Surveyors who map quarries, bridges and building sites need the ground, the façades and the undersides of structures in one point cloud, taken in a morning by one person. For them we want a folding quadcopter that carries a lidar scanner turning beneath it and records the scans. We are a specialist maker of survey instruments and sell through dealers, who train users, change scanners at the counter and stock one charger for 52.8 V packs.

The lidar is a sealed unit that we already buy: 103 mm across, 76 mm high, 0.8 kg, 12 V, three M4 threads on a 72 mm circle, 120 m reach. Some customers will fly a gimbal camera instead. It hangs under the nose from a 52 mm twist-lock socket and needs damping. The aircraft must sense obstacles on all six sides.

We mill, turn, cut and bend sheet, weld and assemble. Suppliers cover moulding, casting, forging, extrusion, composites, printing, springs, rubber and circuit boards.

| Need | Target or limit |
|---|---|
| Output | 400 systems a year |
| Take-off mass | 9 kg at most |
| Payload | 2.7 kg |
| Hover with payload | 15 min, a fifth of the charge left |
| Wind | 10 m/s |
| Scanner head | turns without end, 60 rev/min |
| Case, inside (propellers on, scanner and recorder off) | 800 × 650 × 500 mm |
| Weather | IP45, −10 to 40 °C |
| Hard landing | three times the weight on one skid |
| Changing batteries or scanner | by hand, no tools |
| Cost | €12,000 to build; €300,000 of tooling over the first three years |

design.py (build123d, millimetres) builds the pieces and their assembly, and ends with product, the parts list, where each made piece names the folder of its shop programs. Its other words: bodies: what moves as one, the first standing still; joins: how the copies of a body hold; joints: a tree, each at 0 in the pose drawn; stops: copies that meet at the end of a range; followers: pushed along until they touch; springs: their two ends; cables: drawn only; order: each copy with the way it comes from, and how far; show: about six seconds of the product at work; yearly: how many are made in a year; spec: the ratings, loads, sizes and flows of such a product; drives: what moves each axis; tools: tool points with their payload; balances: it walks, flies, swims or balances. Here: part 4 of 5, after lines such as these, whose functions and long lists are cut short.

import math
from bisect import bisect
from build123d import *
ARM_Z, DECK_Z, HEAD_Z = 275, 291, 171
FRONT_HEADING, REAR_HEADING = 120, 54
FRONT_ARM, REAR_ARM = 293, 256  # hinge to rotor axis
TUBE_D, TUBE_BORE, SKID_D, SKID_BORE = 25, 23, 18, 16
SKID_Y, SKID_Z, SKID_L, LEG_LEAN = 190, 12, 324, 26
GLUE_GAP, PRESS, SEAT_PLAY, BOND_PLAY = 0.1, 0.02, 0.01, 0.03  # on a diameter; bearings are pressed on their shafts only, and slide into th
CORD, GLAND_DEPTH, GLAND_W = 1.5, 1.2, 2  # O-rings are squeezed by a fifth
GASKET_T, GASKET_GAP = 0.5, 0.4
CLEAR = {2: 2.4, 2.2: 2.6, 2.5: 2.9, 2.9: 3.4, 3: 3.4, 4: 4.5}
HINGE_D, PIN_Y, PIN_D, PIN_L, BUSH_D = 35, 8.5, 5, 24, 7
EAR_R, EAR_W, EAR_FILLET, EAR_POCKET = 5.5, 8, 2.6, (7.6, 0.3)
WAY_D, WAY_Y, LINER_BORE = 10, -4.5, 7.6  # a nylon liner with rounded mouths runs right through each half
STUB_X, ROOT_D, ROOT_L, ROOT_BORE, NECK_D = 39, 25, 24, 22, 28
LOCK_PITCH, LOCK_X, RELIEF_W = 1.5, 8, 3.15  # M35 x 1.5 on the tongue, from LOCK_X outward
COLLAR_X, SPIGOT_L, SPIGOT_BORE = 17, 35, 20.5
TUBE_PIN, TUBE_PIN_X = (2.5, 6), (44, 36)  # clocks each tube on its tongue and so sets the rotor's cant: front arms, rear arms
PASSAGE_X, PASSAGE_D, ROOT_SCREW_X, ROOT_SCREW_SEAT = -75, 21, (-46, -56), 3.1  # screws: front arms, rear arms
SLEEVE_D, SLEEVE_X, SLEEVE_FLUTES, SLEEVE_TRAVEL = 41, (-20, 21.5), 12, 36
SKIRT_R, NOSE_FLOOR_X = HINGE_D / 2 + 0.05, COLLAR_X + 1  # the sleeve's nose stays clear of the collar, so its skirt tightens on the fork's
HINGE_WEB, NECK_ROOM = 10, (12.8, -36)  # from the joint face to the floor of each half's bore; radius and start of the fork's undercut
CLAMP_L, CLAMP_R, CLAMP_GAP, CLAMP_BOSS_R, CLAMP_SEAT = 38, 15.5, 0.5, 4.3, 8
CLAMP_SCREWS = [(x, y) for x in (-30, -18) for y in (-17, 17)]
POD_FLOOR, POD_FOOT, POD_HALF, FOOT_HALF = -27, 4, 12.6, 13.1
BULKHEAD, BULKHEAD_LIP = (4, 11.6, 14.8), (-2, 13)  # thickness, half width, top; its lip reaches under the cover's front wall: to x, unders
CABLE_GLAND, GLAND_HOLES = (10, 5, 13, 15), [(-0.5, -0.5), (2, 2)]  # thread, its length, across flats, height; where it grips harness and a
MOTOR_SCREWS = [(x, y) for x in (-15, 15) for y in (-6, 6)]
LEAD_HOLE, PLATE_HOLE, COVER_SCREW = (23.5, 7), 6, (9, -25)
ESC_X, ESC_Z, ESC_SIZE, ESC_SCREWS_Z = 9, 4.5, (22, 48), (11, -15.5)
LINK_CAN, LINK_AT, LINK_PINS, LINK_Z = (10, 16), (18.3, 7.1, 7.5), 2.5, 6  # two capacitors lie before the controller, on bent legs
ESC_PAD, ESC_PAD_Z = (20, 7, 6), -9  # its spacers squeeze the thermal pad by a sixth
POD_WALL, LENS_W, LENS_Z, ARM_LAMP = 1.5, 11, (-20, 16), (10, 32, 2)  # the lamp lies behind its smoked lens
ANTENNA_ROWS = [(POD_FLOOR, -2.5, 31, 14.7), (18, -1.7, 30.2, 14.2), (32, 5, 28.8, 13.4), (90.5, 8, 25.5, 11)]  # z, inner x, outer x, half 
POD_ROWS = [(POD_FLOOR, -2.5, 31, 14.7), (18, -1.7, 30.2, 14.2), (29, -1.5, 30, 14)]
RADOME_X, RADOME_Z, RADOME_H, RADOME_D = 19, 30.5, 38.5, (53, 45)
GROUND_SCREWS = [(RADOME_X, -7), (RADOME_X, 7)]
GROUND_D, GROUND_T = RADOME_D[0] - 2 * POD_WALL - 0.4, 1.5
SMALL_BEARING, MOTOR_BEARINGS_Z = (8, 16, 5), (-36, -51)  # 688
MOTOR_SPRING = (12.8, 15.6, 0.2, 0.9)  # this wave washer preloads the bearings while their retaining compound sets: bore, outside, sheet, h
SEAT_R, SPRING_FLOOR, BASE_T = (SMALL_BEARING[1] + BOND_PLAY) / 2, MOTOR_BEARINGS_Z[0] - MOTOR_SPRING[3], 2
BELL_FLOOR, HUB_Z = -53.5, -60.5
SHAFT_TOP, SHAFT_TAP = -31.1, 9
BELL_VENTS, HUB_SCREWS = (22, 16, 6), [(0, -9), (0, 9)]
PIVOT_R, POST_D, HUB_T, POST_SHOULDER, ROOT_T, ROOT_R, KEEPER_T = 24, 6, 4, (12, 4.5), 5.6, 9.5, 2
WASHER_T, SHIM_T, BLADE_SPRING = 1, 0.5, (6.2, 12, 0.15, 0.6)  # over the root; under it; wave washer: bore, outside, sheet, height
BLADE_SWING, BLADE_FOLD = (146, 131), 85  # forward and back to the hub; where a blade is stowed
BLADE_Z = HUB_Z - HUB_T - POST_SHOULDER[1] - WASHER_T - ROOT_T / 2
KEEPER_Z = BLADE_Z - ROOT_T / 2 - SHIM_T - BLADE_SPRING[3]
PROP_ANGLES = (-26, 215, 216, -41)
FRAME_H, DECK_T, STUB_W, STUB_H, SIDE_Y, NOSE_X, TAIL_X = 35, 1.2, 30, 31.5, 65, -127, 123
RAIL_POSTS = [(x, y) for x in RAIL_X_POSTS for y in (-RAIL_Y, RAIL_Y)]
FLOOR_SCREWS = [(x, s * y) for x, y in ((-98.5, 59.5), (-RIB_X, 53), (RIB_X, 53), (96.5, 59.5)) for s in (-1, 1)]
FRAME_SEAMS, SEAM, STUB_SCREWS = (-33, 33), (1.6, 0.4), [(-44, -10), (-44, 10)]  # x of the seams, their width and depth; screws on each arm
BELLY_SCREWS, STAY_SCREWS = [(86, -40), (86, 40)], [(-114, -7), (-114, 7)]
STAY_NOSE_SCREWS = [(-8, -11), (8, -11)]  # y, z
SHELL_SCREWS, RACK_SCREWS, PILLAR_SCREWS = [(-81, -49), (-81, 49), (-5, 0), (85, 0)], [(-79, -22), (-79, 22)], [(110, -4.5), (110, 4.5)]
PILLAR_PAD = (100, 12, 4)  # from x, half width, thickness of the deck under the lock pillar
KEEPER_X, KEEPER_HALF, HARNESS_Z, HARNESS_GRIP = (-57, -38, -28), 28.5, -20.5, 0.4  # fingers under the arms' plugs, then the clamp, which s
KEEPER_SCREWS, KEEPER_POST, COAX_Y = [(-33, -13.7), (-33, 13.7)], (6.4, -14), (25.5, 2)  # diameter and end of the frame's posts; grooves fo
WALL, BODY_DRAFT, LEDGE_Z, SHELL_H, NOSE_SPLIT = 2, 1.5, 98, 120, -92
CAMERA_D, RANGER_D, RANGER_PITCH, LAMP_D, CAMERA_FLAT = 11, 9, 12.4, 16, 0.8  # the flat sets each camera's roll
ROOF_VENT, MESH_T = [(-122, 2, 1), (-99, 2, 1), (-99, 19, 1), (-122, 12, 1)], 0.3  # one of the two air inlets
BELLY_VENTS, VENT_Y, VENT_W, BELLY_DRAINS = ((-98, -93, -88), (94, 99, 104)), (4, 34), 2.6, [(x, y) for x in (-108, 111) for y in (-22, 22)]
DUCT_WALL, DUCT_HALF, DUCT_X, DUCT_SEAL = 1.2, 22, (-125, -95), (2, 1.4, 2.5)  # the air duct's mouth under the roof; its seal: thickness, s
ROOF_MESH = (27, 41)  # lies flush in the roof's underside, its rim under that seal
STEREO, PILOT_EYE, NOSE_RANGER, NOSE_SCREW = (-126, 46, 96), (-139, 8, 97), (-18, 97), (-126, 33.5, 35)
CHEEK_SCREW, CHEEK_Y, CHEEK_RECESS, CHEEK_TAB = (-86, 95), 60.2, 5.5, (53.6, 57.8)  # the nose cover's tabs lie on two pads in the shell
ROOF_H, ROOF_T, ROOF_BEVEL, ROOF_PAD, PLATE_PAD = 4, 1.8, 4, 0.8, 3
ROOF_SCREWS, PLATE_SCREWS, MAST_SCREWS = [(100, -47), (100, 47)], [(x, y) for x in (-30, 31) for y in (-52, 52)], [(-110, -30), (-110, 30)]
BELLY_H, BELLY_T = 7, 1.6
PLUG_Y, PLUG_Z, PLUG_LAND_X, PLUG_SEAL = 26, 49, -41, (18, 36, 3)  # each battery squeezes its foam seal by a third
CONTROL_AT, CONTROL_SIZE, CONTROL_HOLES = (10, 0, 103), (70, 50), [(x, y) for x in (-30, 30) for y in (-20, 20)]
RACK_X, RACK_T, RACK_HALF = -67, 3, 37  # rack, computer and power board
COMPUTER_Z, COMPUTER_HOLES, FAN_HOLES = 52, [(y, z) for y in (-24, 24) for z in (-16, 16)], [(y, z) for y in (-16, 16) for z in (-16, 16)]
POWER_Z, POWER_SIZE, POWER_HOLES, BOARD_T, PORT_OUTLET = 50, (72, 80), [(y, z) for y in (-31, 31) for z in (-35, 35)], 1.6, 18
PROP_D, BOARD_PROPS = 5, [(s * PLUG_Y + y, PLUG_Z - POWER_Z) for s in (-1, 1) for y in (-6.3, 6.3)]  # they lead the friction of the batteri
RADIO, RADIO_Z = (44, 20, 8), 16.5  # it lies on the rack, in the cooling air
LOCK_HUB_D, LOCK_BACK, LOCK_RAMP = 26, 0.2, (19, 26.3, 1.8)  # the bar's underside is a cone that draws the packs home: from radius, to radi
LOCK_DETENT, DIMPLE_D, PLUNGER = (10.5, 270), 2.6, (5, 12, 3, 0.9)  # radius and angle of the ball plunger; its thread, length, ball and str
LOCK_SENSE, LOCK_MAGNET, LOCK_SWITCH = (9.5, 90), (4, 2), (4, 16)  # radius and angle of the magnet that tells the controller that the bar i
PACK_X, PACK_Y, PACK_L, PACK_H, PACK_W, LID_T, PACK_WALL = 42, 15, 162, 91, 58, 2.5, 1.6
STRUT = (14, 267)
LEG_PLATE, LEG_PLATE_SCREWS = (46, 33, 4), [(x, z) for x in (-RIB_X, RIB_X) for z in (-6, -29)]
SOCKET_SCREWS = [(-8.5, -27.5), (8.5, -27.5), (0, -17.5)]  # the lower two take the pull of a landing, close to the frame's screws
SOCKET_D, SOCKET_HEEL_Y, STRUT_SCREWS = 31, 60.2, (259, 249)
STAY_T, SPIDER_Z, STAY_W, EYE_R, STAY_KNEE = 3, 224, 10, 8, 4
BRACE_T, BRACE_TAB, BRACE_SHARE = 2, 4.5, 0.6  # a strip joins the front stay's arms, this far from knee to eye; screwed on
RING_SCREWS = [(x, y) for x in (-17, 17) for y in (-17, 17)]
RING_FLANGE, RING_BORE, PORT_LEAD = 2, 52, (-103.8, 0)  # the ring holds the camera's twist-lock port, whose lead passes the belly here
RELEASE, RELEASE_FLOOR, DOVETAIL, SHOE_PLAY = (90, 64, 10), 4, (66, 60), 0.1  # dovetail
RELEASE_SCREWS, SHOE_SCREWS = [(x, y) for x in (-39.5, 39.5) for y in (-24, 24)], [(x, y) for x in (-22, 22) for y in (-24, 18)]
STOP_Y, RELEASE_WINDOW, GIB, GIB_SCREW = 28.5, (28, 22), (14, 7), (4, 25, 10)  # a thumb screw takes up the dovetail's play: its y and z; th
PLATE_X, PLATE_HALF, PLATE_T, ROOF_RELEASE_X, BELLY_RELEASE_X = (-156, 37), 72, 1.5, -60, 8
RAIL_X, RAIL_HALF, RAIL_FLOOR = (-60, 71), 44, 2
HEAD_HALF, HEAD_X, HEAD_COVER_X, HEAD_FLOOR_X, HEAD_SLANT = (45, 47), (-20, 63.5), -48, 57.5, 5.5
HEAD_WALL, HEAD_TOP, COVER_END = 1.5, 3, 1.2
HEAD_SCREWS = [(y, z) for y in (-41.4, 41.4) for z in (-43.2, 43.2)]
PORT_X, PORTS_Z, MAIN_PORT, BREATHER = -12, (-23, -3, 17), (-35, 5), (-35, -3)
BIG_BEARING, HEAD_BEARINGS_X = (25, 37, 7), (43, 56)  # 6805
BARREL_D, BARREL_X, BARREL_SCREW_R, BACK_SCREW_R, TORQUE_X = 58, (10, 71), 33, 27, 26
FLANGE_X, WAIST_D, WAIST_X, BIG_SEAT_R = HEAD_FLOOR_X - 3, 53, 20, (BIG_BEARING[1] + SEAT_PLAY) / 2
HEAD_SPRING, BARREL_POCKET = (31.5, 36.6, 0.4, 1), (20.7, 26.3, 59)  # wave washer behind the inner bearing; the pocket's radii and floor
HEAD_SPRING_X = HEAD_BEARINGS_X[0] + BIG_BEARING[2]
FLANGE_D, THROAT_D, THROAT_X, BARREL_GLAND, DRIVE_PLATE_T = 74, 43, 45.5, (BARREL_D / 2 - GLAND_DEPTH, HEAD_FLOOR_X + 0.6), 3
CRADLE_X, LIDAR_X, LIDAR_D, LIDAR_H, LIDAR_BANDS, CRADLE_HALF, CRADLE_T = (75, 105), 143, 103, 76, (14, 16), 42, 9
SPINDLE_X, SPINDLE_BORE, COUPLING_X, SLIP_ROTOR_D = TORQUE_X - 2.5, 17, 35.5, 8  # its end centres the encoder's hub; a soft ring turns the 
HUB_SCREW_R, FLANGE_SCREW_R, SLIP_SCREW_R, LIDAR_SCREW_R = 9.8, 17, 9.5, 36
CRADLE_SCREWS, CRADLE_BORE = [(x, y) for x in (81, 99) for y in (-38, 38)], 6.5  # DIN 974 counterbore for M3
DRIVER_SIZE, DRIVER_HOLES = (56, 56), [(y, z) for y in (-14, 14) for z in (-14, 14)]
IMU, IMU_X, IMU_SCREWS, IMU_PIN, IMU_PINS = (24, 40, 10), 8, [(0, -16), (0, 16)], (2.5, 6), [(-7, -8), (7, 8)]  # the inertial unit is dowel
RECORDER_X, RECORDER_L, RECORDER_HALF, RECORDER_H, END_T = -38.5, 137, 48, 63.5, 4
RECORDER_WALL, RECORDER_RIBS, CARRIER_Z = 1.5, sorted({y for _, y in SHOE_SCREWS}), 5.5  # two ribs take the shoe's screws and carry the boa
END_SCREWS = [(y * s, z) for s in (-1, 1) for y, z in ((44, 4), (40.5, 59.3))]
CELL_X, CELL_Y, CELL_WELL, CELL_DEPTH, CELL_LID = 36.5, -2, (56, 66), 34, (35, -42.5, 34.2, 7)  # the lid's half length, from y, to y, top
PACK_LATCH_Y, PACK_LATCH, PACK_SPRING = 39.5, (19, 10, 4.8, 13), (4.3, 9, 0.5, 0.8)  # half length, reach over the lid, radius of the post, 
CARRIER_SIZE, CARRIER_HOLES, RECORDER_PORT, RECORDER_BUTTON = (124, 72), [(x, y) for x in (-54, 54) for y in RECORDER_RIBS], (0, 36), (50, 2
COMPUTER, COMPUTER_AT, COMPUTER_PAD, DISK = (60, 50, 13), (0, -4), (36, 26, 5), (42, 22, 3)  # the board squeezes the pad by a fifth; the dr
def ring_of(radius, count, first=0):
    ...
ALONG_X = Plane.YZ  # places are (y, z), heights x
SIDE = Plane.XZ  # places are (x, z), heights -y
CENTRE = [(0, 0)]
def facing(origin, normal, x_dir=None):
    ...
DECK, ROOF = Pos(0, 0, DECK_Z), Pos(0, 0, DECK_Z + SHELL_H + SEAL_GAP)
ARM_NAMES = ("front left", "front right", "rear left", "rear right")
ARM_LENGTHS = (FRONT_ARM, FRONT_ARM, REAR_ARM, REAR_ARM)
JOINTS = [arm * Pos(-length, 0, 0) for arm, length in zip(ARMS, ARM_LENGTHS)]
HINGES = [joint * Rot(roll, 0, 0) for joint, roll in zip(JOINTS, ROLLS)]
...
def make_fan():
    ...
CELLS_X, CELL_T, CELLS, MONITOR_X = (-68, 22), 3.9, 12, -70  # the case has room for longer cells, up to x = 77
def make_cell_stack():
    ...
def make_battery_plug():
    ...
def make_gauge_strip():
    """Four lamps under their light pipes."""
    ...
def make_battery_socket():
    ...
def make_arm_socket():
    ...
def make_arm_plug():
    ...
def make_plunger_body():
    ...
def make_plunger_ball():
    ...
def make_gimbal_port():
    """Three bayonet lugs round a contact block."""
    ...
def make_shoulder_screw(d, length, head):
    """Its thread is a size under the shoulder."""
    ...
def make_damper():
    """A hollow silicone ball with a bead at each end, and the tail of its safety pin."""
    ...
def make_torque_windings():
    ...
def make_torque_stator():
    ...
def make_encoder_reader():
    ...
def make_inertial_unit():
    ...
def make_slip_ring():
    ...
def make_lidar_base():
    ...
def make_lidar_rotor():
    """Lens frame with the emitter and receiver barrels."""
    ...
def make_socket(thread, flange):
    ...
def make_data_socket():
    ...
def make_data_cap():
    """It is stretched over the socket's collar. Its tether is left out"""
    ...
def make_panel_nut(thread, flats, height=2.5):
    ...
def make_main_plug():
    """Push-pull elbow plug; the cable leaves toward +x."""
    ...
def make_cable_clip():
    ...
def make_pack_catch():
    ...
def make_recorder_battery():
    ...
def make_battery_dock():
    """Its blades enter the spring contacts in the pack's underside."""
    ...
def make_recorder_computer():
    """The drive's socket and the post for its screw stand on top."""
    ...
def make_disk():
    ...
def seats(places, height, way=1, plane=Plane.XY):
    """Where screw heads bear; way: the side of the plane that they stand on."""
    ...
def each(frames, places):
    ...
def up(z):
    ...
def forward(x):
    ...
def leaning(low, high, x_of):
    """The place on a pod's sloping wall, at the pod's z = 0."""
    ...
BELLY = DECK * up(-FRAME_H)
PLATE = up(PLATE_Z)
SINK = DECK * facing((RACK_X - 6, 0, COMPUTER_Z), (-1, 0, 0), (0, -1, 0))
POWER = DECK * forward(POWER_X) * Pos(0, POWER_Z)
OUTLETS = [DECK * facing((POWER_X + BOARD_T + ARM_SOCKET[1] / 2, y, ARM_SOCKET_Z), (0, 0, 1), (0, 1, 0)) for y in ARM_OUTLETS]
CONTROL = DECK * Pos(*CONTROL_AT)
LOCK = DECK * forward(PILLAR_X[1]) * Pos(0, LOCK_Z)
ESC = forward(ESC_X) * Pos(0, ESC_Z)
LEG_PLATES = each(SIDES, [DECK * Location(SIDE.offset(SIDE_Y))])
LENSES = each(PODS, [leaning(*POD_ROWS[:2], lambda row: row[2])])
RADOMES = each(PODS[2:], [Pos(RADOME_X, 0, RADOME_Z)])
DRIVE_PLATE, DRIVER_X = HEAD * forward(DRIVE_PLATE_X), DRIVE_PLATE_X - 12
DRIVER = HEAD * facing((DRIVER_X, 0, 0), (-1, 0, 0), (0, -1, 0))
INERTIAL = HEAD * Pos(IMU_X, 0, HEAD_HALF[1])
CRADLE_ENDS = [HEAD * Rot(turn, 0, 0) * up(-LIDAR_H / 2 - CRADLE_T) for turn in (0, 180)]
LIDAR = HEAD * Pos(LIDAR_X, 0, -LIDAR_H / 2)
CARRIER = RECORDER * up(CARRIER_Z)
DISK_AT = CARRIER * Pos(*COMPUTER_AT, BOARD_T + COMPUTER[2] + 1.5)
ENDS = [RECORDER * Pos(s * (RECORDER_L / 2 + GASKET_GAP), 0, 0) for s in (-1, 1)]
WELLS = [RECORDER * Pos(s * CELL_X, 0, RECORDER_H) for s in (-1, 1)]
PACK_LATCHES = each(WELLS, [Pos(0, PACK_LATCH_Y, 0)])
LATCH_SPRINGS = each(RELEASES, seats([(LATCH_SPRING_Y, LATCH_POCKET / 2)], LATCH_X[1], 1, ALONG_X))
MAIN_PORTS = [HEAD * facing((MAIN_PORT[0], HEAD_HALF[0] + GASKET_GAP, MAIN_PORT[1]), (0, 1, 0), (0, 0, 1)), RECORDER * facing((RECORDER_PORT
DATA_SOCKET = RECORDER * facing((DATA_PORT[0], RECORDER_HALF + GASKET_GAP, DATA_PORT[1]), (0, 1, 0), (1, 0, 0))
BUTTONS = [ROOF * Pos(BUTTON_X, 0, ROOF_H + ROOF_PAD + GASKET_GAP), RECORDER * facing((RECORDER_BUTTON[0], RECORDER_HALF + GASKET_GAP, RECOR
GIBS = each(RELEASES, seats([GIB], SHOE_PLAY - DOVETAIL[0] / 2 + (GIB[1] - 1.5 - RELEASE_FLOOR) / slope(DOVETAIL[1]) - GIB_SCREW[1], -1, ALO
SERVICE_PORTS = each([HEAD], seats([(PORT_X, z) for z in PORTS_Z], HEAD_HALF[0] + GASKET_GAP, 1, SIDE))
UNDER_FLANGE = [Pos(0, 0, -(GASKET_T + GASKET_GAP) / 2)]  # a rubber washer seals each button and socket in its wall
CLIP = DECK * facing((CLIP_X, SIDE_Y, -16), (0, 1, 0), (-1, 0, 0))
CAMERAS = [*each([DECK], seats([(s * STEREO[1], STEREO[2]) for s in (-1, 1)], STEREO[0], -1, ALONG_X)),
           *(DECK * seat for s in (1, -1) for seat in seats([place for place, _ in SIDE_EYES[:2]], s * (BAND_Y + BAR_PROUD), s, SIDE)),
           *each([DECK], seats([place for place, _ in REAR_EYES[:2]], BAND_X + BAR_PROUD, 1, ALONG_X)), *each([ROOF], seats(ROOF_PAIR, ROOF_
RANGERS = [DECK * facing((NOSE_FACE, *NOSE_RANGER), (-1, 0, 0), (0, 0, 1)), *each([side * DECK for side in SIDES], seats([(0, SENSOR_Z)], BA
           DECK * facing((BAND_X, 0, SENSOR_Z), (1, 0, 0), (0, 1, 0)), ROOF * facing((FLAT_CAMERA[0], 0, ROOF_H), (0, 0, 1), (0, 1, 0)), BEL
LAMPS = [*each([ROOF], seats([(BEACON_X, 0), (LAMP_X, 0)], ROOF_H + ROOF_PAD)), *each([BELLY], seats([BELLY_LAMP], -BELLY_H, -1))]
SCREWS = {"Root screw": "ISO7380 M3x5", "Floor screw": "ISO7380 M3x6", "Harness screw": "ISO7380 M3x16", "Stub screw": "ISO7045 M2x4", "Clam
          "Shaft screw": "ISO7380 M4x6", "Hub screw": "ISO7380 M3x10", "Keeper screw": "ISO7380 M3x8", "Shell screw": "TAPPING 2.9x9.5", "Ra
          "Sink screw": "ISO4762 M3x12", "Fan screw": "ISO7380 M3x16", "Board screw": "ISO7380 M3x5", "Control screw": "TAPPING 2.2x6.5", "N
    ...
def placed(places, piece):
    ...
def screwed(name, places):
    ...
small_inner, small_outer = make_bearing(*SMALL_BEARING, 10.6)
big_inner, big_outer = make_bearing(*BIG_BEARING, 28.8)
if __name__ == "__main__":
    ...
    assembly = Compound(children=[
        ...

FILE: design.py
        *placed([BELLY * Pos(bank[1], s * sum(VENT_Y) / 2, BELLY_T - BELLY_H) for bank in BELLY_VENTS for s in (-1, 1)], make_module(15, 33, MESH_T)),  # Belly mesh
        ROOF * Pos(sum(DUCT_X) / 2, 0, ROOF_H - ROOF_T) * make_module(*ROOF_MESH, MESH_T),  # Roof mesh-1
        DECK * Location(RACK_AT) * make_rack(),  # Rack-1
        SINK * up(-6) * make_module(56, 50, 6, COMPUTER_HOLES, CLEAR[3]),  # Vision computer-1
        SINK * make_heat_sink(),  # Heat sink-1
        SINK * up(SINK_H) * make_fan(),  # Fan-1
        DECK * make_air_duct(),  # Air duct-1
        DECK * up(DUCT_TOP) * make_duct_seal(),  # Duct seal-1
        POWER * make_power_board(),  # Power board-1
        *placed([POWER * Pos(s * PLUG_Y, PLUG_Z - POWER_Z, BOARD_T) * side for s, side in zip((-1, 1), SIDES)], make_battery_socket()),  # Battery socket
        *placed(OUTLETS, make_arm_socket()),  # Arm socket
        *placed(OUTLETS, make_arm_plug()),  # Arm plug
        *placed(each([POWER], seats(POWER_HOLES, -6)), make_standoff(6)),  # Power standoff
        *placed(each([POWER], seats(BOARD_PROPS, -6)), make_sleeve(0, PROP_D, 6)),  # Board support
        *placed(each([DECK], seats([(s * NOSE_SCREW[1], NOSE_SCREW[2]) for s in (-1, 1)], RACK_X, -1, ALONG_X)), make_standoff(50)),  # Nose standoff
        CONTROL * make_flight_controller(),  # Flight controller-1
        DECK * Pos(60, 0, LEDGE_Z + WALL) * make_module(24, 38, 14),  # Inertial module-1
        DECK * seats([(0, RADIO_Z)], RACK_X, -1, ALONG_X)[0] * make_module(*RADIO),  # Radio-1
        DECK * Pos(0, -38, LEDGE_Z + WALL) * make_module(44, 20, 7),  # Satellite receiver-1
        *placed(CAMERAS, make_camera(CAMERA_D, 13)),  # Vision camera
        *placed(RANGERS, make_ranger()),  # Infrared ranger
        DECK * facing(PILOT_EYE, (-1, 0, 0), (0, 1, 0)) * make_camera(20, 24),  # Pilot camera-1
        *placed(LAMPS, make_turned([(0, -8), (LAMP_D / 2, -8), (LAMP_D / 2, 0), (10.5, 0), (10, 1.5), (6, 2), (4, 4.5), (0, 5)])),  # Lamp
        *placed(BUTTONS, make_button_body()),  # Button body
        *placed(BUTTONS, make_turned([(0, -1), (4.5, -1), (4.5, 1.8, 0.25), (0, 1.8)])),  # Button
        *placed([button * up(-3 - wall - GASKET_GAP) for button, wall in zip(BUTTONS, (ROOF_T + ROOF_PAD, RECORDER_WALL))], make_panel_nut(12, 14, 3)),  # Button nut
        DECK * make_lock_pillar(),  # Lock pillar-1
        LOCK * make_lock_bar(),  # Lock bar-1
        LOCK * Pos(*LOCK_BALL) * make_plunger_body(),  # Plunger body-1
        LOCK * Pos(*LOCK_BALL) * make_plunger_ball(),  # Plunger ball-1
        LOCK * Pos(*LOCK_EYE, LOCK_BACK + 0.2) * make_sleeve(0, *LOCK_MAGNET),  # Lock magnet-1
        LOCK * Pos(*LOCK_EYE, -0.3 - LOCK_SWITCH[1]) * make_sleeve(0, *LOCK_SWITCH),  # Lock switch-1
        LOCK * make_shoulder_screw(5, 6, 9),  # Lock screw-1
        *placed(PACKS, make_battery_case()),  # Battery case
        *placed(PACKS, make_battery_lid()),  # Battery lid
        *placed(PACKS, make_cell_stack()),  # Cell stack
        *placed(PACKS, make_battery_plug()),  # Battery plug
        *placed(PACKS, make_gauge_strip()),  # Gauge strip
        *placed(each(PACKS, [facing((MONITOR_X, 0, LID_T + 19), (-1, 0, 0), (0, 1, 0))]), make_module(72, 38, 4)),  # Battery monitor
        *placed(HINGES, make_hinge_fork()),  # Hinge fork
        *placed(HINGES, make_hinge_tongue()),  # Hinge tongue
        *placed(each(HINGES, [Pos(0, PIN_Y, -PIN_L / 2)]), make_sleeve(0, PIN_D, PIN_L)),  # Hinge pin
        *placed(each(HINGES, [Pos(0, PIN_Y, -EAR_W / 2)]), make_sleeve(PIN_D - 0.03, BUSH_D + 0.05, EAR_W)),  # Hinge bush
        *placed([pod * Pos(TUBE_PIN_X[k // 2] - ARM_LENGTHS[k], 0, 0.1 - TUBE_D / 2) for k, pod in enumerate(PODS)], make_sleeve(0, *TUBE_PIN)),  # Tube pin
        *placed(each(HINGES, [seats([(WAY_Y, 0)], s * HINGE_WEB, s, ALONG_X)[0] for s in (-1, 1)]), make_hinge_liner()),  # Harness bush
        *placed(PODS, make_cable_gland()),  # Cable gland
        *placed(each(PODS, [Pos(LEAD_HOLE[0], 0, POD_FLOOR + POD_FOOT)]), make_cable_bush(LEAD_HOLE[1], 6)),  # Lead bush
        *placed([*each(RADOMES, [up(GROUND_T)]), DRIVE_PLATE * seats([DRIVE_LEAD], 0, -1)[0], BELLY * Pos(*PORT_LEAD, BELLY_T - BELLY_H)], make_cable_bush(PLATE_HOLE, DRIVE_PLATE_T)),  # Plate bush
        *placed(each(JOINTS, [forward(PASSAGE_X + 3)]), make_sleeve(PASSAGE_D - 1.6, PASSAGE_D - GLUE_GAP, -PASSAGE_X - 3 - STUB_X - ROOT_L - 0.5)),  # Root bush
        *placed(HINGES, make_lock_sleeve()),  # Lock sleeve
        *placed(PODS[:2], make_arm_tube(FRONT_ARM, TUBE_PIN_X[0])),  # Front arm tube
        *placed(PODS[2:], make_arm_tube(REAR_ARM, TUBE_PIN_X[1])),  # Rear arm tube
        *placed(PODS, make_saddle()),  # Saddle
        *placed(PODS, make_pod_seal()),  # Pod seal
        *placed(PODS, make_pod_clamp()),  # Pod clamp
        *placed(each(PODS, [ESC]), make_motor_controller()),  # Motor controller
        *placed(each(PODS, seats([(0, z) for z in ESC_SCREWS_Z], BULKHEAD[0], 1, ALONG_X)), make_sleeve(2.2, 4, ESC_X - BULKHEAD[0])),  # Controller spacer
        *placed(each(PODS, seats([(0, ESC_PAD_Z)], (BULKHEAD[0] + ESC_X - ESC_PAD[2]) / 2, 1, ALONG_X)), make_module(*ESC_PAD)),  # Thermal pad
        *placed(each(PODS, [Pos(LINK_AT[0], s * LINK_AT[1], LINK_AT[2]) for s in (-1, 1)]), make_link_capacitor()),  # Link capacitor
        *placed(PODS[:2], make_antenna_cover()),  # Antenna cover
        *placed(each(PODS[:2], [leaning(*ANTENNA_ROWS[2:], lambda row: row[1] + POD_WALL) * Pos(0, 61)]), make_module(14, 50, 0.8)),  # Radio antenna
        *placed(PODS[2:], make_pod_cover()),  # Pod cover
        *placed(RADOMES, make_ground_plane()),  # Ground plane
        *placed(each(RADOMES, [up(GROUND_T)]), make_turned([(11, 0), (14, 0), (14, 30, 1), (0, 30), (0, 28), (11, 28)])),  # Satellite antenna
        *placed(RADOMES, make_radome()),  # Radome
        *placed(LENSES, make_lamp_lens()),  # Lamp lens
        *placed(each(LENSES, [Pos(0, sum(LENS_Z) / 2, -POD_WALL - ARM_LAMP[2])]), make_module(*ARM_LAMP)),  # Arm lamp
        *placed(PODS, make_motor_base()),  # Motor base
        *placed(PODS, make_stator()),  # Stator
        *placed(PODS, make_windings()),  # Windings
        *placed(each(PODS, [up(z) for z in MOTOR_BEARINGS_Z]), small_outer),  # Motor bearing outer
        *placed(each(PODS, [up(z) for z in MOTOR_BEARINGS_Z]), small_inner),  # Motor bearing inner
        *placed(each(PODS, [up(SPRING_FLOOR)]), make_wave_washer(*MOTOR_SPRING)),  # Motor spring
        *placed(PROPS, make_motor_bell()),  # Motor bell
        *placed(PROPS, make_magnet_ring()),  # Magnet ring
        *placed(PROPS, make_motor_shaft()),  # Motor shaft
        *placed(each(PROPS, [up(BELL_FLOOR)]), make_sleeve(8.1, 10.4, MOTOR_BEARINGS_Z[1] - BELL_FLOOR)),  # Thrust spacer
        *placed(each(PROPS, [up(MOTOR_BEARINGS_Z[1] + SMALL_BEARING[2])]), make_sleeve(8.1, 10.4, MOTOR_BEARINGS_Z[0] - MOTOR_BEARINGS_Z[1] - SMALL_BEARING[2])),  # Motor spacer
        *placed(each(PROPS, [up(SHAFT_TOP + 0.1)]), make_sleeve(4.1, 10, 1)),  # Shaft washer
        *placed(PROPS, make_propeller_hub()),  # Propeller hub
        *placed(each(PROPS, [up(KEEPER_Z - KEEPER_T)]), make_blade_keeper()),  # Blade keeper
        *placed(each(PIVOTS, [up(ROOT_T / 2)]), make_sleeve(6.2, 12, WASHER_T)),  # Blade washer
        *placed(each(PIVOTS, [up(-ROOT_T / 2 - SHIM_T)]), make_sleeve(POST_D + 0.1, 12, SHIM_T)),  # Blade shim
        *placed(each(PIVOTS, [up(KEEPER_Z - BLADE_Z)]), make_wave_washer(*BLADE_SPRING)),  # Blade spring
        *placed(each(PIVOTS, [up(-2.5)]), make_sleeve(POST_D + 0.06, POST_D + 2.04, 5)),  # Blade bush
        *placed(PIVOTS[:2] + PIVOTS[6:], make_blade_cw()),  # Blade CW
        *placed(PIVOTS[2:6], make_blade_ccw()),  # Blade CCW
        *placed(LEG_PLATES, make_leg_plate()),  # Leg plate
        *placed(LEGS, make_leg_socket()),  # Leg socket
        *placed(LEGS, make_strut()),  # Strut
        *placed(LEGS, make_tee()),  # Tee
        *placed(each(LEGS, [forward(-SKID_L / 2)]), make_sleeve(SKID_BORE, SKID_D, SKID_L)),  # Skid
        *placed(each(LEGS, [facing((s * SKID_L / 2, 0, 0), (s, 0, 0)) for s in (-1, 1)]), make_foot()),  # Foot
        Location(FRONT_STAY_AT) * make_front_stay(),  # Front stay-1
        up(BRACE_Z) * make_stay_brace(),  # Stay brace-1
        Location(REAR_STAY_AT) * make_rear_stay(),  # Rear stay-1
        Location(SPIDER_AT) * make_spider(),  # Spider-1
        Location(SPIDER_AT) * make_gimbal_ring(),  # Gimbal ring-1
        Location(SPIDER_AT) * make_gimbal_port(),  # Gimbal port-1

        *placed([Location(plane) for plane in DAMPERS], make_damper()),  # Damper
        PLATE * make_roof_plate(),  # Roof plate-1
        up(RAIL_Z) * make_belly_rail(),  # Belly rail-1
        *placed(RELEASES, make_release_base()),  # Release base
        *placed(RELEASES, make_release_shoe()),  # Release shoe
        *placed(RELEASES, make_release_latch()),  # Release latch
        *placed(LATCH_SPRINGS, make_latch_spring()),  # Latch spring
        *placed([*each(RELEASES, [Pos(0, STOP_Y, 0)]), LOCK * Pos(*LOCK_PIN, -4.2)], make_sleeve(0, 3, 8)),  # Stop pin
        *placed(GIBS, make_thumb_screw(*GIB_SCREW)),  # Gib screw
        HEAD * make_head_housing(),  # Head housing-1
        HEAD * make_head_cover(),  # Head cover-1
        HEAD * forward(COVER_FACE - (GASKET_T - GASKET_GAP) / 2) * make_head_gasket(),  # Head gasket-1
        HEAD * make_drive_barrel(),  # Drive barrel-1
        HEAD * forward(BARREL_GLAND[1] + GLAND_W / 2) * make_o_ring(55),  # Barrel seal-1
        HEAD * forward(HEAD_BEARINGS_X[0] + BIG_BEARING[2]) * make_sleeve(25.1, 28.6, HEAD_BEARINGS_X[1] - HEAD_BEARINGS_X[0] - BIG_BEARING[2]),  # Head spacer-1
        *placed([HEAD * forward(x) for x in HEAD_BEARINGS_X], big_outer),  # Head bearing outer
        *placed([HEAD * forward(x) for x in HEAD_BEARINGS_X], big_inner),  # Head bearing inner
        HEAD * forward(HEAD_SPRING_X) * make_wave_washer(*HEAD_SPRING),  # Head spring-1
        HEAD * forward(66) * make_turned([(14, 1), (15, 0), (18.5, 0), (18.5, 4), (14.6, 4), (14.6, 3), (14, 2)]),  # Head seal-1
        HEAD * make_head_spindle(),  # Head spindle-1
        HEAD * make_rotor_spacer(),  # Rotor spacer-1
        HEAD * forward(TORQUE_X) * make_torque_stator(),  # Head stator-1
        HEAD * forward(TORQUE_X) * make_torque_windings(),  # Head windings-1
        HEAD * forward(TORQUE_X) * make_sleeve(25.03, 33.8, 8),  # Head rotor-1
        HEAD * make_encoder_hub(),  # Encoder hub-1
        HEAD * forward(17) * make_sleeve(28, 39, 3),  # Encoder ring-1
        HEAD * forward(BARREL_X[0]) * make_encoder_reader(),  # Encoder reader-1
        DRIVE_PLATE * make_drive_plate(),  # Drive plate-1
        DRIVE_PLATE * make_slip_ring(),  # Slip ring-1
        DRIVE_PLATE * up(28.2) * make_turned([(0, 0), (SLIP_ROTOR_D / 2, 0), (SLIP_ROTOR_D / 2, 6, 0.5), (0, 6)]),  # Slip ring rotor-1
        HEAD * forward(COUPLING_X) * make_sleeve(SLIP_ROTOR_D - 0.2, SPINDLE_BORE + 0.2, 5),  # Slip ring coupling-1
        *placed(each([DRIVE_PLATE], seats(DRIVER_HOLES, 0, -1)), make_standoff(12)),  # Head standoff
        DRIVER * make_head_board(),  # Head board-1
        INERTIAL * up(-HEAD_TOP - IMU[2]) * make_inertial_unit(),  # Head inertial unit-1
        *placed(each([INERTIAL], seats(IMU_PINS, -IMU_PIN[1])), make_sleeve(0, *IMU_PIN)),  # Inertial pin
        *placed(SERVICE_PORTS, make_socket(8, 11)),  # Service socket
        *placed(each(SERVICE_PORTS, [up(-2.5 - HEAD_WALL - GASKET_GAP)]), make_panel_nut(8, 10)),  # Service nut
        *placed(each(SERVICE_PORTS, UNDER_FLANGE), make_sleeve(8, 11, GASKET_T)),  # Service seal
        *placed(each([HEAD], seats([BREATHER], HEAD_HALF[0], 1, SIDE)), make_turned([(0, -4), (1.5, -4), (1.5, 0), (3, 0), (3, 1.5, 0.5), (0, 1.5)])),  # Breather
        *placed(MAIN_PORTS, make_socket(12, 16)),  # Main socket
        *placed([port * up(-2.5 - wall - GASKET_GAP) for port, wall in zip([*MAIN_PORTS, DATA_SOCKET], (HEAD_WALL, RECORDER_WALL, RECORDER_WALL))], make_panel_nut(12, 14)),  # Main nut
        *placed(each([*BUTTONS, *MAIN_PORTS, DATA_SOCKET], UNDER_FLANGE), make_sleeve(12, 14, GASKET_T)),  # Panel seal
        *placed(MAIN_PORTS, make_main_plug()),  # Main plug
        DATA_SOCKET * make_data_socket(),  # Data socket-1
        DATA_SOCKET * make_data_cap(),  # Data cap-1
        CLIP * make_cable_clip(),  # Cable clip-1
        HEAD * make_cradle_back(),  # Cradle back-1
        CRADLE_ENDS[0] * make_cradle_foot(),  # Cradle foot-1
        CRADLE_ENDS[1] * make_cradle_cap(),  # Cradle cap-1
        LIDAR * make_lidar_base(),  # Lidar base-1
        LIDAR * up(LIDAR_BANDS[0]) * make_sleeve(94, 99, LIDAR_H - sum(LIDAR_BANDS)),  # Lidar window-1
        LIDAR * up(LIDAR_H - LIDAR_BANDS[1]) * make_turned([(47, 0), (LIDAR_D / 2, 0, 0.6), (LIDAR_D / 2, LIDAR_BANDS[1]), (0, LIDAR_BANDS[1]), (0, 10), (47, 10)]),  # Lidar cap-1
        LIDAR * make_lidar_rotor(),  # Lidar rotor-1
        RECORDER * make_recorder_tube(),  # Recorder tube-1
        ENDS[0] * make_recorder_front_end(),  # Recorder front end-1
        ENDS[1] * make_recorder_rear_end(),  # Recorder rear end-1
        *placed([RECORDER * forward(s * (RECORDER_L + GASKET_GAP) / 2 - GASKET_T / 2) for s in (-1, 1)], make_recorder_gasket()),  # Recorder gasket
        CARRIER * Pos(*COMPUTER_AT, (RECORDER_WALL - CARRIER_Z - COMPUTER_PAD[2]) / 2) * make_module(*COMPUTER_PAD),  # Computer pad-1
        CARRIER * make_recorder_board(),  # Recorder board-1
        CARRIER * Pos(*COMPUTER_AT, BOARD_T) * make_recorder_computer(),  # Recorder computer-1
        DISK_AT * make_disk(),  # Solid-state drive-1
        *placed([CARRIER * Pos(s * CELL_X, CELL_Y, BOARD_T) for s in (-1, 1)], make_battery_dock()),  # Battery dock
        *placed(WELLS, make_well_seal()),  # Well seal
        *placed(each([RECORDER], seats(LIGHTS, RECORDER_HALF - 11.8, 1, SIDE)), make_sleeve(0, 1.95, 10)),  # Light pipe
        *placed(WELLS, make_recorder_battery()),  # Recorder battery
        *placed(WELLS, make_pack_catch()),  # Pack catch
        *placed(PACK_LATCHES, make_pack_latch()),  # Pack latch
        *placed(PACK_LATCHES, make_wave_washer(*PACK_SPRING)),  # Pack washer
        *placed(PACK_LATCHES, make_shoulder_screw(4, 10, 7)),  # Pack screw
        *screwed("Root screw", [joint * seats([(ROOT_SCREW_X[k // 2], 0)], DECK_Z - STUB_H - ARM_Z, -1)[0] for k, joint in enumerate(JOINTS)]),  # Root screw
        *screwed("Floor screw", each([BELLY], seats(FLOOR_SCREWS, 0, -1))),  # Floor screw
        *screwed("Harness screw", each([DECK], seats(KEEPER_SCREWS, HARNESS_Z - 3.5, -1))),  # Harness screw
        *screwed("Stub screw", each(JOINTS, seats(STUB_SCREWS, DECK_Z - ARM_Z))),  # Stub screw
        *screwed("Clamp screw", each(PODS, seats(CLAMP_SCREWS, CLAMP_SEAT))),  # Clamp screw
        *screwed("Motor screw", each(PODS, seats(MOTOR_SCREWS, POD_FLOOR + POD_FOOT))),  # Motor screw
        *screwed("Controller screw", each(each(PODS, [ESC]), seats(ESC_HOLES, BOARD_T))),  # Controller screw
        *screwed("Pod screw", each(PODS, [seats([COVER_SCREW], s * POD_ROWS[0][3], s, SIDE)[0] for s in (-1, 1)])),  # Pod screw
        *screwed("Ground screw", each(PODS[2:], seats(GROUND_SCREWS, RADOME_Z + GROUND_T))),  # Ground screw
        *screwed("Shaft screw", each(PROPS, [up(SHAFT_TOP + 1.1)])),  # Shaft screw
        *screwed("Hub screw", each(PROPS, seats(HUB_SCREWS, HUB_Z - HUB_T, -1))),  # Hub screw
        *screwed("Keeper screw", each(PROPS, seats(ring_of(PIVOT_R, 2), KEEPER_Z - KEEPER_T, -1))),  # Keeper screw
        *screwed("Shell screw", each([DECK], seats(SHELL_SCREWS, -DECK_T, -1))),  # Shell screw
        *screwed("Rack screw", each([DECK], seats(RACK_SCREWS, -DECK_T, -1))),  # Rack screw
        *screwed("Pillar screw", each([DECK], seats(PILLAR_SCREWS, -PILLAR_PAD[2], -1))),  # Pillar screw
        *screwed("Sink screw", each([SINK], seats(COMPUTER_HOLES, SINK_BASE))),  # Sink screw
        *screwed("Fan screw", each([SINK], seats(FAN_HOLES, SINK_H + FAN_T + DUCT_WALL))),  # Fan screw
        *screwed("Board screw", each([POWER], seats(POWER_HOLES, BOARD_T)) + each([DRIVER], seats(DRIVER_HOLES, BOARD_T)) + each([CARRIER], seats(CARRIER_HOLES, BOARD_T))),  # Board screw
        *screwed("Control screw", each([CONTROL], seats(CONTROL_HOLES, BOARD_T))),  # Control screw
        *screwed("Nose screw", each([DECK], seats([(s * NOSE_SCREW[1], NOSE_SCREW[2]) for s in (-1, 1)], RACK_X - 52, -1, ALONG_X))),  # Nose screw
        *screwed("Cheek screw", each([DECK], [seats([CHEEK_SCREW], s * CHEEK_Y, s, SIDE)[0] for s in (-1, 1)])),  # Cheek screw
        *screwed("Roof screw", each([ROOF], seats(ROOF_SCREWS, ROOF_H))),  # Roof screw
        *screwed("Plate screw", each([PLATE], seats(PLATE_SCREWS, PLATE_T))),  # Plate screw
        *screwed("Mast screw", each([PLATE], seats(MAST_SCREWS, PLATE_T))),  # Mast screw
        *screwed("Belly screw", each([BELLY], seats(BELLY_SCREWS, -BELLY_H, -1))),  # Belly screw
        *screwed("Rear stay screw", each([BELLY], seats(STAY_SCREWS, -BELLY_H - STAY_T, -1))),  # Rear stay screw
        *screwed("Front stay screw", each([DECK], seats(STAY_NOSE_SCREWS, NOSE_X - STAY_T, -1, ALONG_X))),  # Front stay screw
        *screwed("Brace screw", each(BRACE_SEATS, seats(CENTRE, -BRACE_T, -1))),  # Brace screw
        *screwed("Ring screw", seats(RING_SCREWS, STAY_T, 1, SPIDER_AT)),  # Ring screw
        *screwed("Leg screw", each(LEG_PLATES, seats(LEG_PLATE_SCREWS, LEG_PLATE[2]))),  # Leg screw
        *screwed("Socket screw", each(LEG_PLATES, seats(SOCKET_SCREWS, 0, -1))),  # Socket screw
        *screwed("Strut screw", each(LEGS, seats([(0, z) for z in STRUT_SCREWS], TUBE_D / 2, 1, SIDE))),  # Strut screw
        *screwed("Rail screw", each([BELLY], seats(RAIL_POSTS, -12, -1))),  # Rail screw
        *screwed("Release screw", [release * seat for release, t in zip(RELEASES, (PLATE_T, RAIL_FLOOR)) for seat in seats(RELEASE_SCREWS, -t, -1)]),  # Release screw
        *screwed("Shoe screw", each(RELEASES, seats(SHOE_SCREWS, RELEASE_FLOOR + 3.3, -1))),  # Shoe screw
        *screwed("Head screw", each([HEAD], seats(HEAD_SCREWS, COVER_FACE - 9.5, -1, ALONG_X))),  # Head screw
        *screwed("Barrel screw", each([HEAD], seats(ring_of(BARREL_SCREW_R, 4, 45), FLANGE_X, -1, ALONG_X))),  # Barrel screw
        *screwed("Encoder screw", each([HEAD], seats(ring_of(HUB_SCREW_R, 3), 17, -1, ALONG_X))),  # Encoder screw
        *screwed("Drive plate screw", each([DRIVE_PLATE], seats(ring_of(BACK_SCREW_R, 4, 45), 0, -1))),  # Drive plate screw
        *screwed("Reader screw", each([DRIVE_PLATE], seats(READER_SCREWS, 0, -1))),  # Reader screw
        *screwed("Slip ring screw", each([DRIVE_PLATE], seats(ring_of(SLIP_SCREW_R, 2), -2, -1))),  # Slip ring screw
        *screwed("Inertial screw", each([INERTIAL], seats(IMU_SCREWS, 0))),  # Inertial screw
        *screwed("Flange screw", each([HEAD], seats(ring_of(FLANGE_SCREW_R, 4, 45), CRADLE_X[0] + 3, 1, ALONG_X))),  # Flange screw
        *screwed("Cradle screw", each(CRADLE_ENDS, seats(CRADLE_SCREWS, 3.5, -1))),  # Cradle screw
        *screwed("Lidar screw", each(CRADLE_ENDS[:1], seats(LIDAR_SCREWS, 4.5, -1))),  # Lidar screw
        *screwed("End screw", [end * seat for end, s in zip(ENDS, (-1, 1)) for seat in seats(END_SCREWS, s * (END_T - 0.05), s, ALONG_X)]),  # End screw
        *screwed("Disk screw", [DISK_AT * Pos(DISK[0] / 2, 0, 0.8)]),  # Disk screw
    ])


# ---- The product
GREY, BLACK, DARK_METAL, SLATE, SILVER = "#303032 plastic", "#161617 plastic", "#303032 anodised aluminium", "#5d6568 anodised aluminium", "#9aa2a4 anodised aluminium"
BLACK_METAL, CARBON = "#19191a anodised aluminium", "#38383a plastic"
AL, AL7, SHEET, NYLON = "aluminium 6061-T6", "aluminium 7075-T6", "aluminium 5052-H32", "PA6-GF30"


def made(names, material, finish):
    return {name: {"folder": name.lower().replace(" ", "_"), "material": material, "finish": finish} for name in names.split(", ")}


def bought(what, finish, grams, material=None, threads=None):
    return {"bought": what, "finish": finish, "grams": grams, **({"material": material} if material else {}), **({"threads": threads} if threads else {})}


def thread(male, d, pitch, start, end):
    return {"male": male, "d": d, "pitch": pitch, "from": list(start), "to": list(end)}


def standoff(length, grams):
    return bought(f"male-female hexagon standoff M3 x {length} + 6, 5.5 across flats, aluminium", "aluminium", grams, "aluminium",
                  [thread(True, 3, 0.5, (0, 0, 0), (0, 0, -6)), thread(False, 3, 0.5, (0, 0, length), (0, 0, length - min(length - 1.5, 8)))])


MOTOR_SET = "frameless outrunner motor set 60 x 12, 24 slots, 28 magnets, 130 KV, 52.8 V, 1000 W peak"
TORQUE_MOTOR = "frameless torque motor 50 x 8, bore 25, 0.25 N m, 0.17 N m/A"
LIDAR_UNIT = "16-line spinning lidar 103 x 76, 120 m, 320000 points/s, 12 V 9 W, with its own motor"
BALL_PLUNGER = "ball plunger M5 x 12, slot, steel, 6 to 12 N"
BUTTON = "panel push button 12 mm, momentary, flush, 2 A"
RECORDER_PACK = "lithium-ion pack 14.4 V 3.4 Ah with protection, thermistor, gauge lamps, blade contacts and a sealed, sprung slide catch"
ENCODER, SLIP_RING = "magnetic encoder ring and reader 39, bore 28, absolute 17 bit", "capsule slip ring 12.5, 12 ways, 2 A, for 100 Mbit Ethernet"
pieces = {
    **made("Frame, Saddle, Motor base, Motor bell, Lock pillar, Lock bar, Leg socket", AL, DARK_METAL),
    **made("Hinge fork, Hinge tongue, Propeller hub, Leg plate", AL7, DARK_METAL),
    **made("Body shell, Nose cover, Roof cover, Belly cover", "PC-ABS", GREY),
    **made("Battery case, Battery lid", "PC-ABS V0", BLACK),
    **made("Antenna cover, Pod cover, Radome", "ASA", GREY),
    **made("Pod clamp, Tee, Blade CW, Blade CCW", NYLON, GREY), **made("Lock sleeve", NYLON, "#202021 plastic"),
    **made("Lamp lens", "PC", "#0c0c0c plastic"), **made("Foot", "rubber EPDM", "#2c2c2d rubber"), **made("Head gasket, Roof gasket, Recorder gasket", "silicone", "black rubber"), **made("Plug seal, Well seal", "foam", "black rubber"),
    **made("Motor shaft", "stainless steel 420", "steel"), **made("Head spindle", AL7, BLACK_METAL),
    **made("Rack, Drive plate, Ground plane, Floor plate", SHEET, "aluminium"), **made("Front stay, Stay brace, Rear stay, Spider, Blade keeper", SHEET, BLACK_METAL), **made("Roof plate", SHEET, "#c9cacb anodised aluminium"),
    **made("Rotor spacer, Encoder hub", AL, "aluminium"), **made("Heat sink", "aluminium 6063-T6", BLACK_METAL), **made("Recorder tube", "aluminium 6063-T6", "#454d50 anodised aluminium"),
    **made("Gimbal ring, Belly rail, Release base, Release shoe, Head cover, Drive barrel, Pack latch", AL, BLACK_METAL), **made("Release latch", AL, "#c0281e anodised aluminium"), **made("Latch spring", "stainless steel 304", "steel"),
    **made("Head housing, Recorder front end, Recorder rear end", AL, SLATE), **made("Cradle back, Cradle foot, Cradle cap", AL, SILVER),
    **made("Motor controller, Power board, Flight controller, Head board, Recorder board", "FR4", "green"),
    **made("Air duct, Plug keeper, Harness clamp", "PA12", BLACK), **made("Pod seal", "silicone", "black rubber"), **made("Deck gasket, Nose gasket, Duct seal", "foam", "black rubber"),
    **{name: {"bought": size, "finish": "blackened steel"} for name, size in SCREWS.items()},
    "Hinge pin": {"bought": f"ISO2338 {PIN_D}x{PIN_L}"}, "Stop pin": {"bought": "ISO2338 3x8"}, "Inertial pin": {"bought": "ISO2338 {}x{}".format(*IMU_PIN)}, "Tube pin": {"bought": "ISO2338 {}x{}".format(*TUBE_PIN)}, "Barrel seal": {"bought": "ORING 55x1.5"},
    "Plunger body": bought(BALL_PLUNGER, "blackened steel", 1.4, "mild steel", [thread(True, PLUNGER[0], 0.8, (0, 0, -PLUNGER[1]), (0, 0, 0))]), "Plunger ball": bought(BALL_PLUNGER, "steel", 0.11, "hardened steel"),
    "Lock magnet": {"bought": "MAGNET {}x{}".format(*LOCK_MAGNET)}, "Lock switch": bought("sealed Hall switch 4 x 16, 5 V, open collector", "nickel", 1),
    "Roof mesh": bought("water-repellent vent mesh 27 x 41, 0.2 openings, self-adhesive", "black plastic", 0.5), "Belly mesh": bought("water-repellent vent mesh 15 x 33, 0.2 openings, self-adhesive", "black plastic", 0.2),
    "Arm socket": bought("keyed power socket for boards, 80 V 30 A, with two signal pins", "#d8b020 plastic", 1.8), "Arm plug": bought("keyed power plug, 80 V 30 A, with two signal pins", "#d8b020 plastic", 2),
    "Gauge strip": bought("four-LED charge gauge with light pipes, 3.3 V", "clear", 0.6),
    "Gimbal port": bought("twist-lock gimbal socket 52, three lugs, power and data contacts, 12 V 2 A", "black plastic", 20, None, [thread(False, 3, 0.5, (*place, -RING_FLANGE), (*place, -RING_FLANGE - 7)) for place in RING_SCREWS]),
    "Gib screw": bought("knurled thumb screw M4 x 25, head 10 x 6, with a nylon locking patch", "blackened steel", 5.5, "stainless steel", [thread(True, GIB_SCREW[0], 0.7, (0, 0, 0), (0, 0, -GIB_SCREW[1]))]),
    "Motor spring": bought("wave spring washer for bearing 625, 15.6 x 12.8 x 0.2, 20 N", "steel", 0.1, "spring steel") | {"flexible": True},
    "Blade spring": bought("wave spring washer 6.2 x 12 x 0.15, 1.1 high when free, 25 N", "steel", 0.1, "stainless spring steel 301") | {"flexible": True},
    "Blade shim": bought("shim ring 6 x 12 x 0.5, stainless, DIN 988", "steel", 0.3, "stainless steel"), "Shaft washer": bought("shim washer 4.1 x 10 x 1, stainless", "steel", 0.5, "stainless steel"),
    "Motor spacer": bought("precision spacer ring 8 x 10.4 x 10", "steel", 2.6, "stainless steel"), "Head spacer": bought("precision spacer ring 25 x 28.6 x 6", "aluminium", 2.4, "aluminium"),
    "Button body": bought(BUTTON, "stainless steel", 5, "stainless steel 304", [thread(True, 12, 0.75, (0, 0, 0), (0, 0, -12))]), "Button": bought(BUTTON, "stainless steel", 0.8, "stainless steel 304"),
    "Button nut": bought("panel nut M12 x 0.75, 14 across flats", "nickel", 1.1, "brass", [thread(False, 12, 0.75, (0, 0, 0), (0, 0, 3))]),
    "Panel seal": bought("flat sealing washer 12 x 14 x 0.5, EPDM", "black rubber", 0.03, "rubber EPDM"), "Service seal": bought("flat sealing washer 8 x 11 x 0.5, EPDM", "black rubber", 0.03, "rubber EPDM"),
    "Computer pad": bought("thermal gap pad 36 x 26 x 5, 5 W/mK", "#7aa6c8 rubber", 13, "silicone"),
    "Motor bearing outer": {"bought": "BEARING 688"}, "Motor bearing inner": {"bought": "BEARING 688"}, "Head bearing outer": {"bought": "BEARING 6805"}, "Head bearing inner": {"bought": "BEARING 6805"},
    "Lock screw": bought("shoulder screw 5 x 6, M4, 12.9", "blackened steel", 3.5, "steel", [thread(True, 4, 0.7, (0, 0, 0), (0, 0, -8))]),
    "Hinge bush": bought("greased friction bush 5 x 7 x 8 for torque hinges, slit, 1 N m", "steel", 1.1, "spring steel"),
    "Cable gland": bought("cable gland M10 x 1.5, nylon, IP68, with strain relief and an insert for 5 and 1.2 mm", "black plastic", 2.2, "PA6", [thread(True, CABLE_GLAND[0], 1.5, (0, 0, 0), (CABLE_GLAND[1], 0, 0))]),
    "Board support": bought("self-adhesive board support 5 x 6, nylon", "white plastic", 0.14, "PA6"),
    "Harness bush": bought("flanged cable bush for a 10 mm hole, 10 long, rounded mouths, nylon", "black plastic", 0.4, "PA6"), "Lead bush": bought("flanged cable bush for a 7 mm hole, nylon", "black plastic", 0.1, "PA6"),
    "Plate bush": bought("short flanged cable bush for a 6 mm hole, nylon", "black plastic", 0.1, "PA6"), "Root bush": bought("cable sleeve for a 21 mm hole, nylon", "black plastic", 0.5, "PA6"),
    "Blade bush": bought("sintered bronze plain bush 6 x 8 x 5, oiled", "bronze", 0.8, "sintered bronze"),
    "Front arm tube": bought(f"carbon fibre tube 25 x 23, {FRONT_ARM - COLLAR_X} long, two holes", CARBON, 32, "carbon fibre"),
    "Rear arm tube": bought(f"carbon fibre tube 25 x 23, {REAR_ARM - COLLAR_X} long, two holes", CARBON, 28, "carbon fibre"),
    "Strut": bought(f"carbon fibre tube 25 x 23, {STRUT[1] - STRUT[0]} long, two holes and a notch", CARBON, 30, "carbon fibre"),
    "Skid": bought(f"carbon fibre tube 18 x 16, {SKID_L} long", CARBON, 27, "carbon fibre"),
    "Stator": bought(MOTOR_SET, "steel", 113, "laminated silicon steel"), "Windings": bought(MOTOR_SET, "copper", 50, "varnished copper"), "Magnet ring": bought(MOTOR_SET, "nickel", 38, "steel ring with neodymium magnets"),
    "Thrust spacer": bought("precision spacer ring 8 x 10.4 x 2.5", "steel", 0.7, "stainless steel"), "Blade washer": bought("ptfe washer 6.2 x 12 x 1", "#6b566d plastic", 0.1, "PTFE"),
    "Controller spacer": bought("nylon spacer sleeve 2.2 x 4 x 5", "white plastic", 0.1, "PA6"), "Thermal pad": bought("thermal gap pad 20 x 7 x 6, 5 W/mK", "#7aa6c8 rubber", 2.4, "silicone"),
    "Link capacitor": bought("hybrid polymer capacitor 100 uF 80 V, 10 x 16, 4.4 A ripple", "aluminium", 2),
    "Arm lamp": bought("red and green LED strip 32 x 10 with driver and control wire, 12 V 1 W", "white plastic", 1.2),
    "Radio antenna": bought("adhesive dipole antenna 2.4 and 5.8 GHz, 50 x 14", "#b8862c plastic", 2), "Satellite antenna": bought("helical multi-band GNSS antenna 28 x 30, 3.3 V", "#b8862c plastic", 10),
    "Vision computer": bought("vision processor module 56 x 50, 12 V 15 W", "aluminium", 40), "Fan": bought("axial fan 40 x 40 x 10, 12 V 1 W, 16 m3/h, 52 Pa", "black plastic", 14),
    "Inertial module": bought("dual inertial and compass module on silicone mounts, 5 V", "aluminium", 30), "Radio": bought("video and control radio 2.4 and 5.8 GHz with transponder receiver and a stop output, 5 V 4 W", "nickel", 18),
    "Satellite receiver": bought("dual-antenna RTK receiver, 5 V 1 W", "nickel", 14),
    "Vision camera": bought("sealed global-shutter camera module 11 mm, 3.3 V, with a ribbon socket", "#060608 plastic", 2.5), "Infrared ranger": bought("infrared time-of-flight module, 8 m, 5 V, with a socket", "#060608 plastic", 2.5),
    "Pilot camera": bought("sealed 960p camera module 20 mm, 145 degrees, 5 V, with a ribbon socket", "#101216 plastic", 12), "Lamp": bought("sealed LED beacon lamp 16 mm, 5 V 1 W, with a socket", "clear", 3),
    "Battery socket": bought("keyed blade battery socket for boards, 60 V 80 A, floating contacts, with two signal pins", "#d8b020 plastic", 9), "Battery plug": bought("keyed blade battery plug, 60 V 80 A, with two signal pins", "black plastic", 10),
    "Cell stack": bought("12 lithium-polymer pouch cells in series, 52.8 V 3680 mAh, 25 A continuous, 40 A peak, with a 60 W warming foil for starts below 5 C", "aluminium", 738),
    "Battery monitor": bought("12S battery protection module, 80 A, with ideal-diode switch, precharge, fuse, thermistor, gauge and serial port", "green", 35),
    "Power standoff": standoff(6, 0.5), "Head standoff": standoff(12, 0.8), "Nose standoff": standoff(50, 3.5),
    "Damper": bought("silicone gimbal damping ball 16 x 14 with safety pin", "#202020 rubber", 2.5, "silicone"),
    "Head seal": bought("low-friction rotary shaft seal 28 x 37 x 4, nbr", "black rubber", 2.5, "rubber NBR"),
    "Head stator": bought(TORQUE_MOTOR, "steel", 40, "laminated silicon steel"), "Head windings": bought(TORQUE_MOTOR, "copper", 43, "copper, potted"), "Head rotor": bought(TORQUE_MOTOR, "nickel", 25, "steel ring with neodymium magnets"),

    "Encoder ring": bought(ENCODER, "steel", 10), "Encoder reader": bought(ENCODER, "black plastic", 2, None, [thread(False, 2, 0.4, (*place, 0), (*place, 5)) for place in READER_SCREWS]),
    "Slip ring": bought(SLIP_RING, "black plastic", 9), "Slip ring rotor": bought(SLIP_RING, "brass", 3),
    "Head inertial unit": bought("industrial inertial unit 40 x 24 with dowel hole and slot, 5 V", "#d0701c anodised aluminium", 18, None, [thread(False, 2.5, 0.45, (*place, IMU[2]), (*place, IMU[2] - 7)) for place in IMU_SCREWS]),
    "Head spring": bought("wave spring washer for bearing 6805, 36.6 x 31.5 x 0.4, 60 N", "steel", 0.8, "spring steel") | {"flexible": True},
    "Slip ring coupling": bought("soft silicone coupling ring 7.8 x 17.2 x 5", "black rubber", 1, "silicone"),
    "Service socket": bought("sealed circular socket M8 x 1, 4 pins", "#20242c plastic", 3, None, [thread(True, 8, 1, (0, 0, 0), (0, 0, -8))]),
    "Breather": bought("membrane vent plug M3", "blackened steel", 0.5, None, [thread(True, 3, 0.5, (0, 0, 0), (0, 0, -4))]),
    "Main socket": bought("push-pull circular socket M12 x 1, 12 pins, 30 V 3 A", "nickel", 7, None, [thread(True, 12, 1, (0, 0, 0), (0, 0, -8))]),
    "Service nut": bought("panel nut M8 x 1, 10 across flats", "nickel", 0.7, "brass", [thread(False, 8, 1, (0, 0, 0), (0, 0, 2.5))]),
    "Main nut": bought("panel nut M12 x 1, 14 across flats", "nickel", 1.2, "brass", [thread(False, 12, 1, (0, 0, 0), (0, 0, 2.5))]),
    "Cable clip": bought("adhesive cable clip for 6 mm", "black plastic", 1, "PA6"),
    "Main plug": bought("push-pull elbow plug, 12 pins, 30 V 3 A", "black plastic", 14),
    "Lidar base": bought(LIDAR_UNIT, SILVER, 300, None, [thread(False, 4, 0.7, (*place, 0), (*place, 7)) for place in ring_of(LIDAR_SCREW_R, 3)]),
    "Lidar window": bought(LIDAR_UNIT, "#0b0b0c plastic", 45), "Lidar cap": bought(LIDAR_UNIT, SILVER, 135), "Lidar rotor": bought(LIDAR_UNIT, BLACK_METAL, 320),
    "Recorder computer": bought("solder-down computer module 60 x 50 with heat spreader and M.2 socket, 12 V 12 W", "aluminium", 60, None,
                                [thread(False, 2, 0.4, (DISK[0] / 2, 0, COMPUTER[2] + 1.5), (DISK[0] / 2, 0, COMPUTER[2] - 2.5))]),
    "Solid-state drive": bought("M.2 2242 solid-state drive 500 GB", "black plastic", 8), "Light pipe": bought("light pipe 2 x 10, polycarbonate", "clear", 0.04, "PC"),
    "Battery dock": bought("blade battery connector for boards, 4 ways, 30 V 7 A, 22 high", "black plastic", 5),
    "Pack washer": bought("wave spring washer DIN137 B 4.3 x 9 x 0.5, for M4", "steel", 0.2, "spring steel") | {"flexible": True},
    "Pack screw": bought("shoulder screw 4 x 10, M3, 12.9", "blackened steel", 2.1, "steel", [thread(True, 3, 0.5, (0, 0, 0), (0, 0, -7))]),
    "Recorder battery": bought(RECORDER_PACK, BLACK, 203), "Pack catch": bought(RECORDER_PACK, BLACK, 2),
    "Data socket": bought("sealed USB-C panel socket M12 x 1, with a lead", "nickel", 6, None, [thread(True, 12, 1, (0, 0, 0), (0, 0, -8))]), "Data cap": bought("sealing cap for a 13 mm collar, EPDM", "black rubber", 0.7, "rubber EPDM"),
}
pieces["Hinge tongue"]["threads"] = [thread(True, HINGE_D, LOCK_PITCH, (LOCK_X, 0, 0), (COLLAR_X, 0, 0))]
pieces["Lock sleeve"]["threads"] = [thread(False, HINGE_D, LOCK_PITCH, (LOCK_X, 0, 0), (NOSE_FLOOR_X - RELIEF_W, 0, 0))]


def nth(names, k=0, count=1):
    """The copies of these pieces in the k-th assembly, which has count of each."""
    return [f"{name}-{k * count + i + 1}" for name in names.split(", ") for i in range(count)]


def point(place, x=0, y=0, z=0):
    return list((place * Pos(x, y, z)).position)


def way(place, x=0, y=0, z=0):
    return list((Vector(point(place, x, y, z)) - place.position).normalized())


def put(copies, direction=None, travel=30):
    return {"put": copies, **({"from": list(direction), "travel": travel} if direction else {})}


def group(name, *steps):
    return {"group": name, "steps": list(steps)}


def pair(first, second, how):
    return [[a, b, how] for a in first for b in second]


UP, DOWN, FORE, AFT, LEFT, RIGHT = (0, 0, 1), (0, 0, -1), (-1, 0, 0), (1, 0, 0), (0, -1, 0), (0, 1, 0)
UNLOCKED = 360 * SLEEVE_TRAVEL / LOCK_PITCH


def stowed(k):
    """Before an arm folds, its sleeve is run back and both blades are swung outward. The rear arms fold first."""
    name, heading = ARM_NAMES[k], (-1, 1)[k % 2] * (FRONT_HEADING, REAR_HEADING)[k // 2]
    return {f"{name} lock": UNLOCKED, f"{name} rotor": (90 - PROP_ANGLES[k] + heading) % 360, f"{name} blade 1": -BLADE_FOLD, f"{name} blade 2": BLADE_FOLD}


bodies, joins, joints, stops, drives, cables, arm_steps, propeller_steps = {"frame": ["Frame-1"]}, [], [], [], [], [], [], []
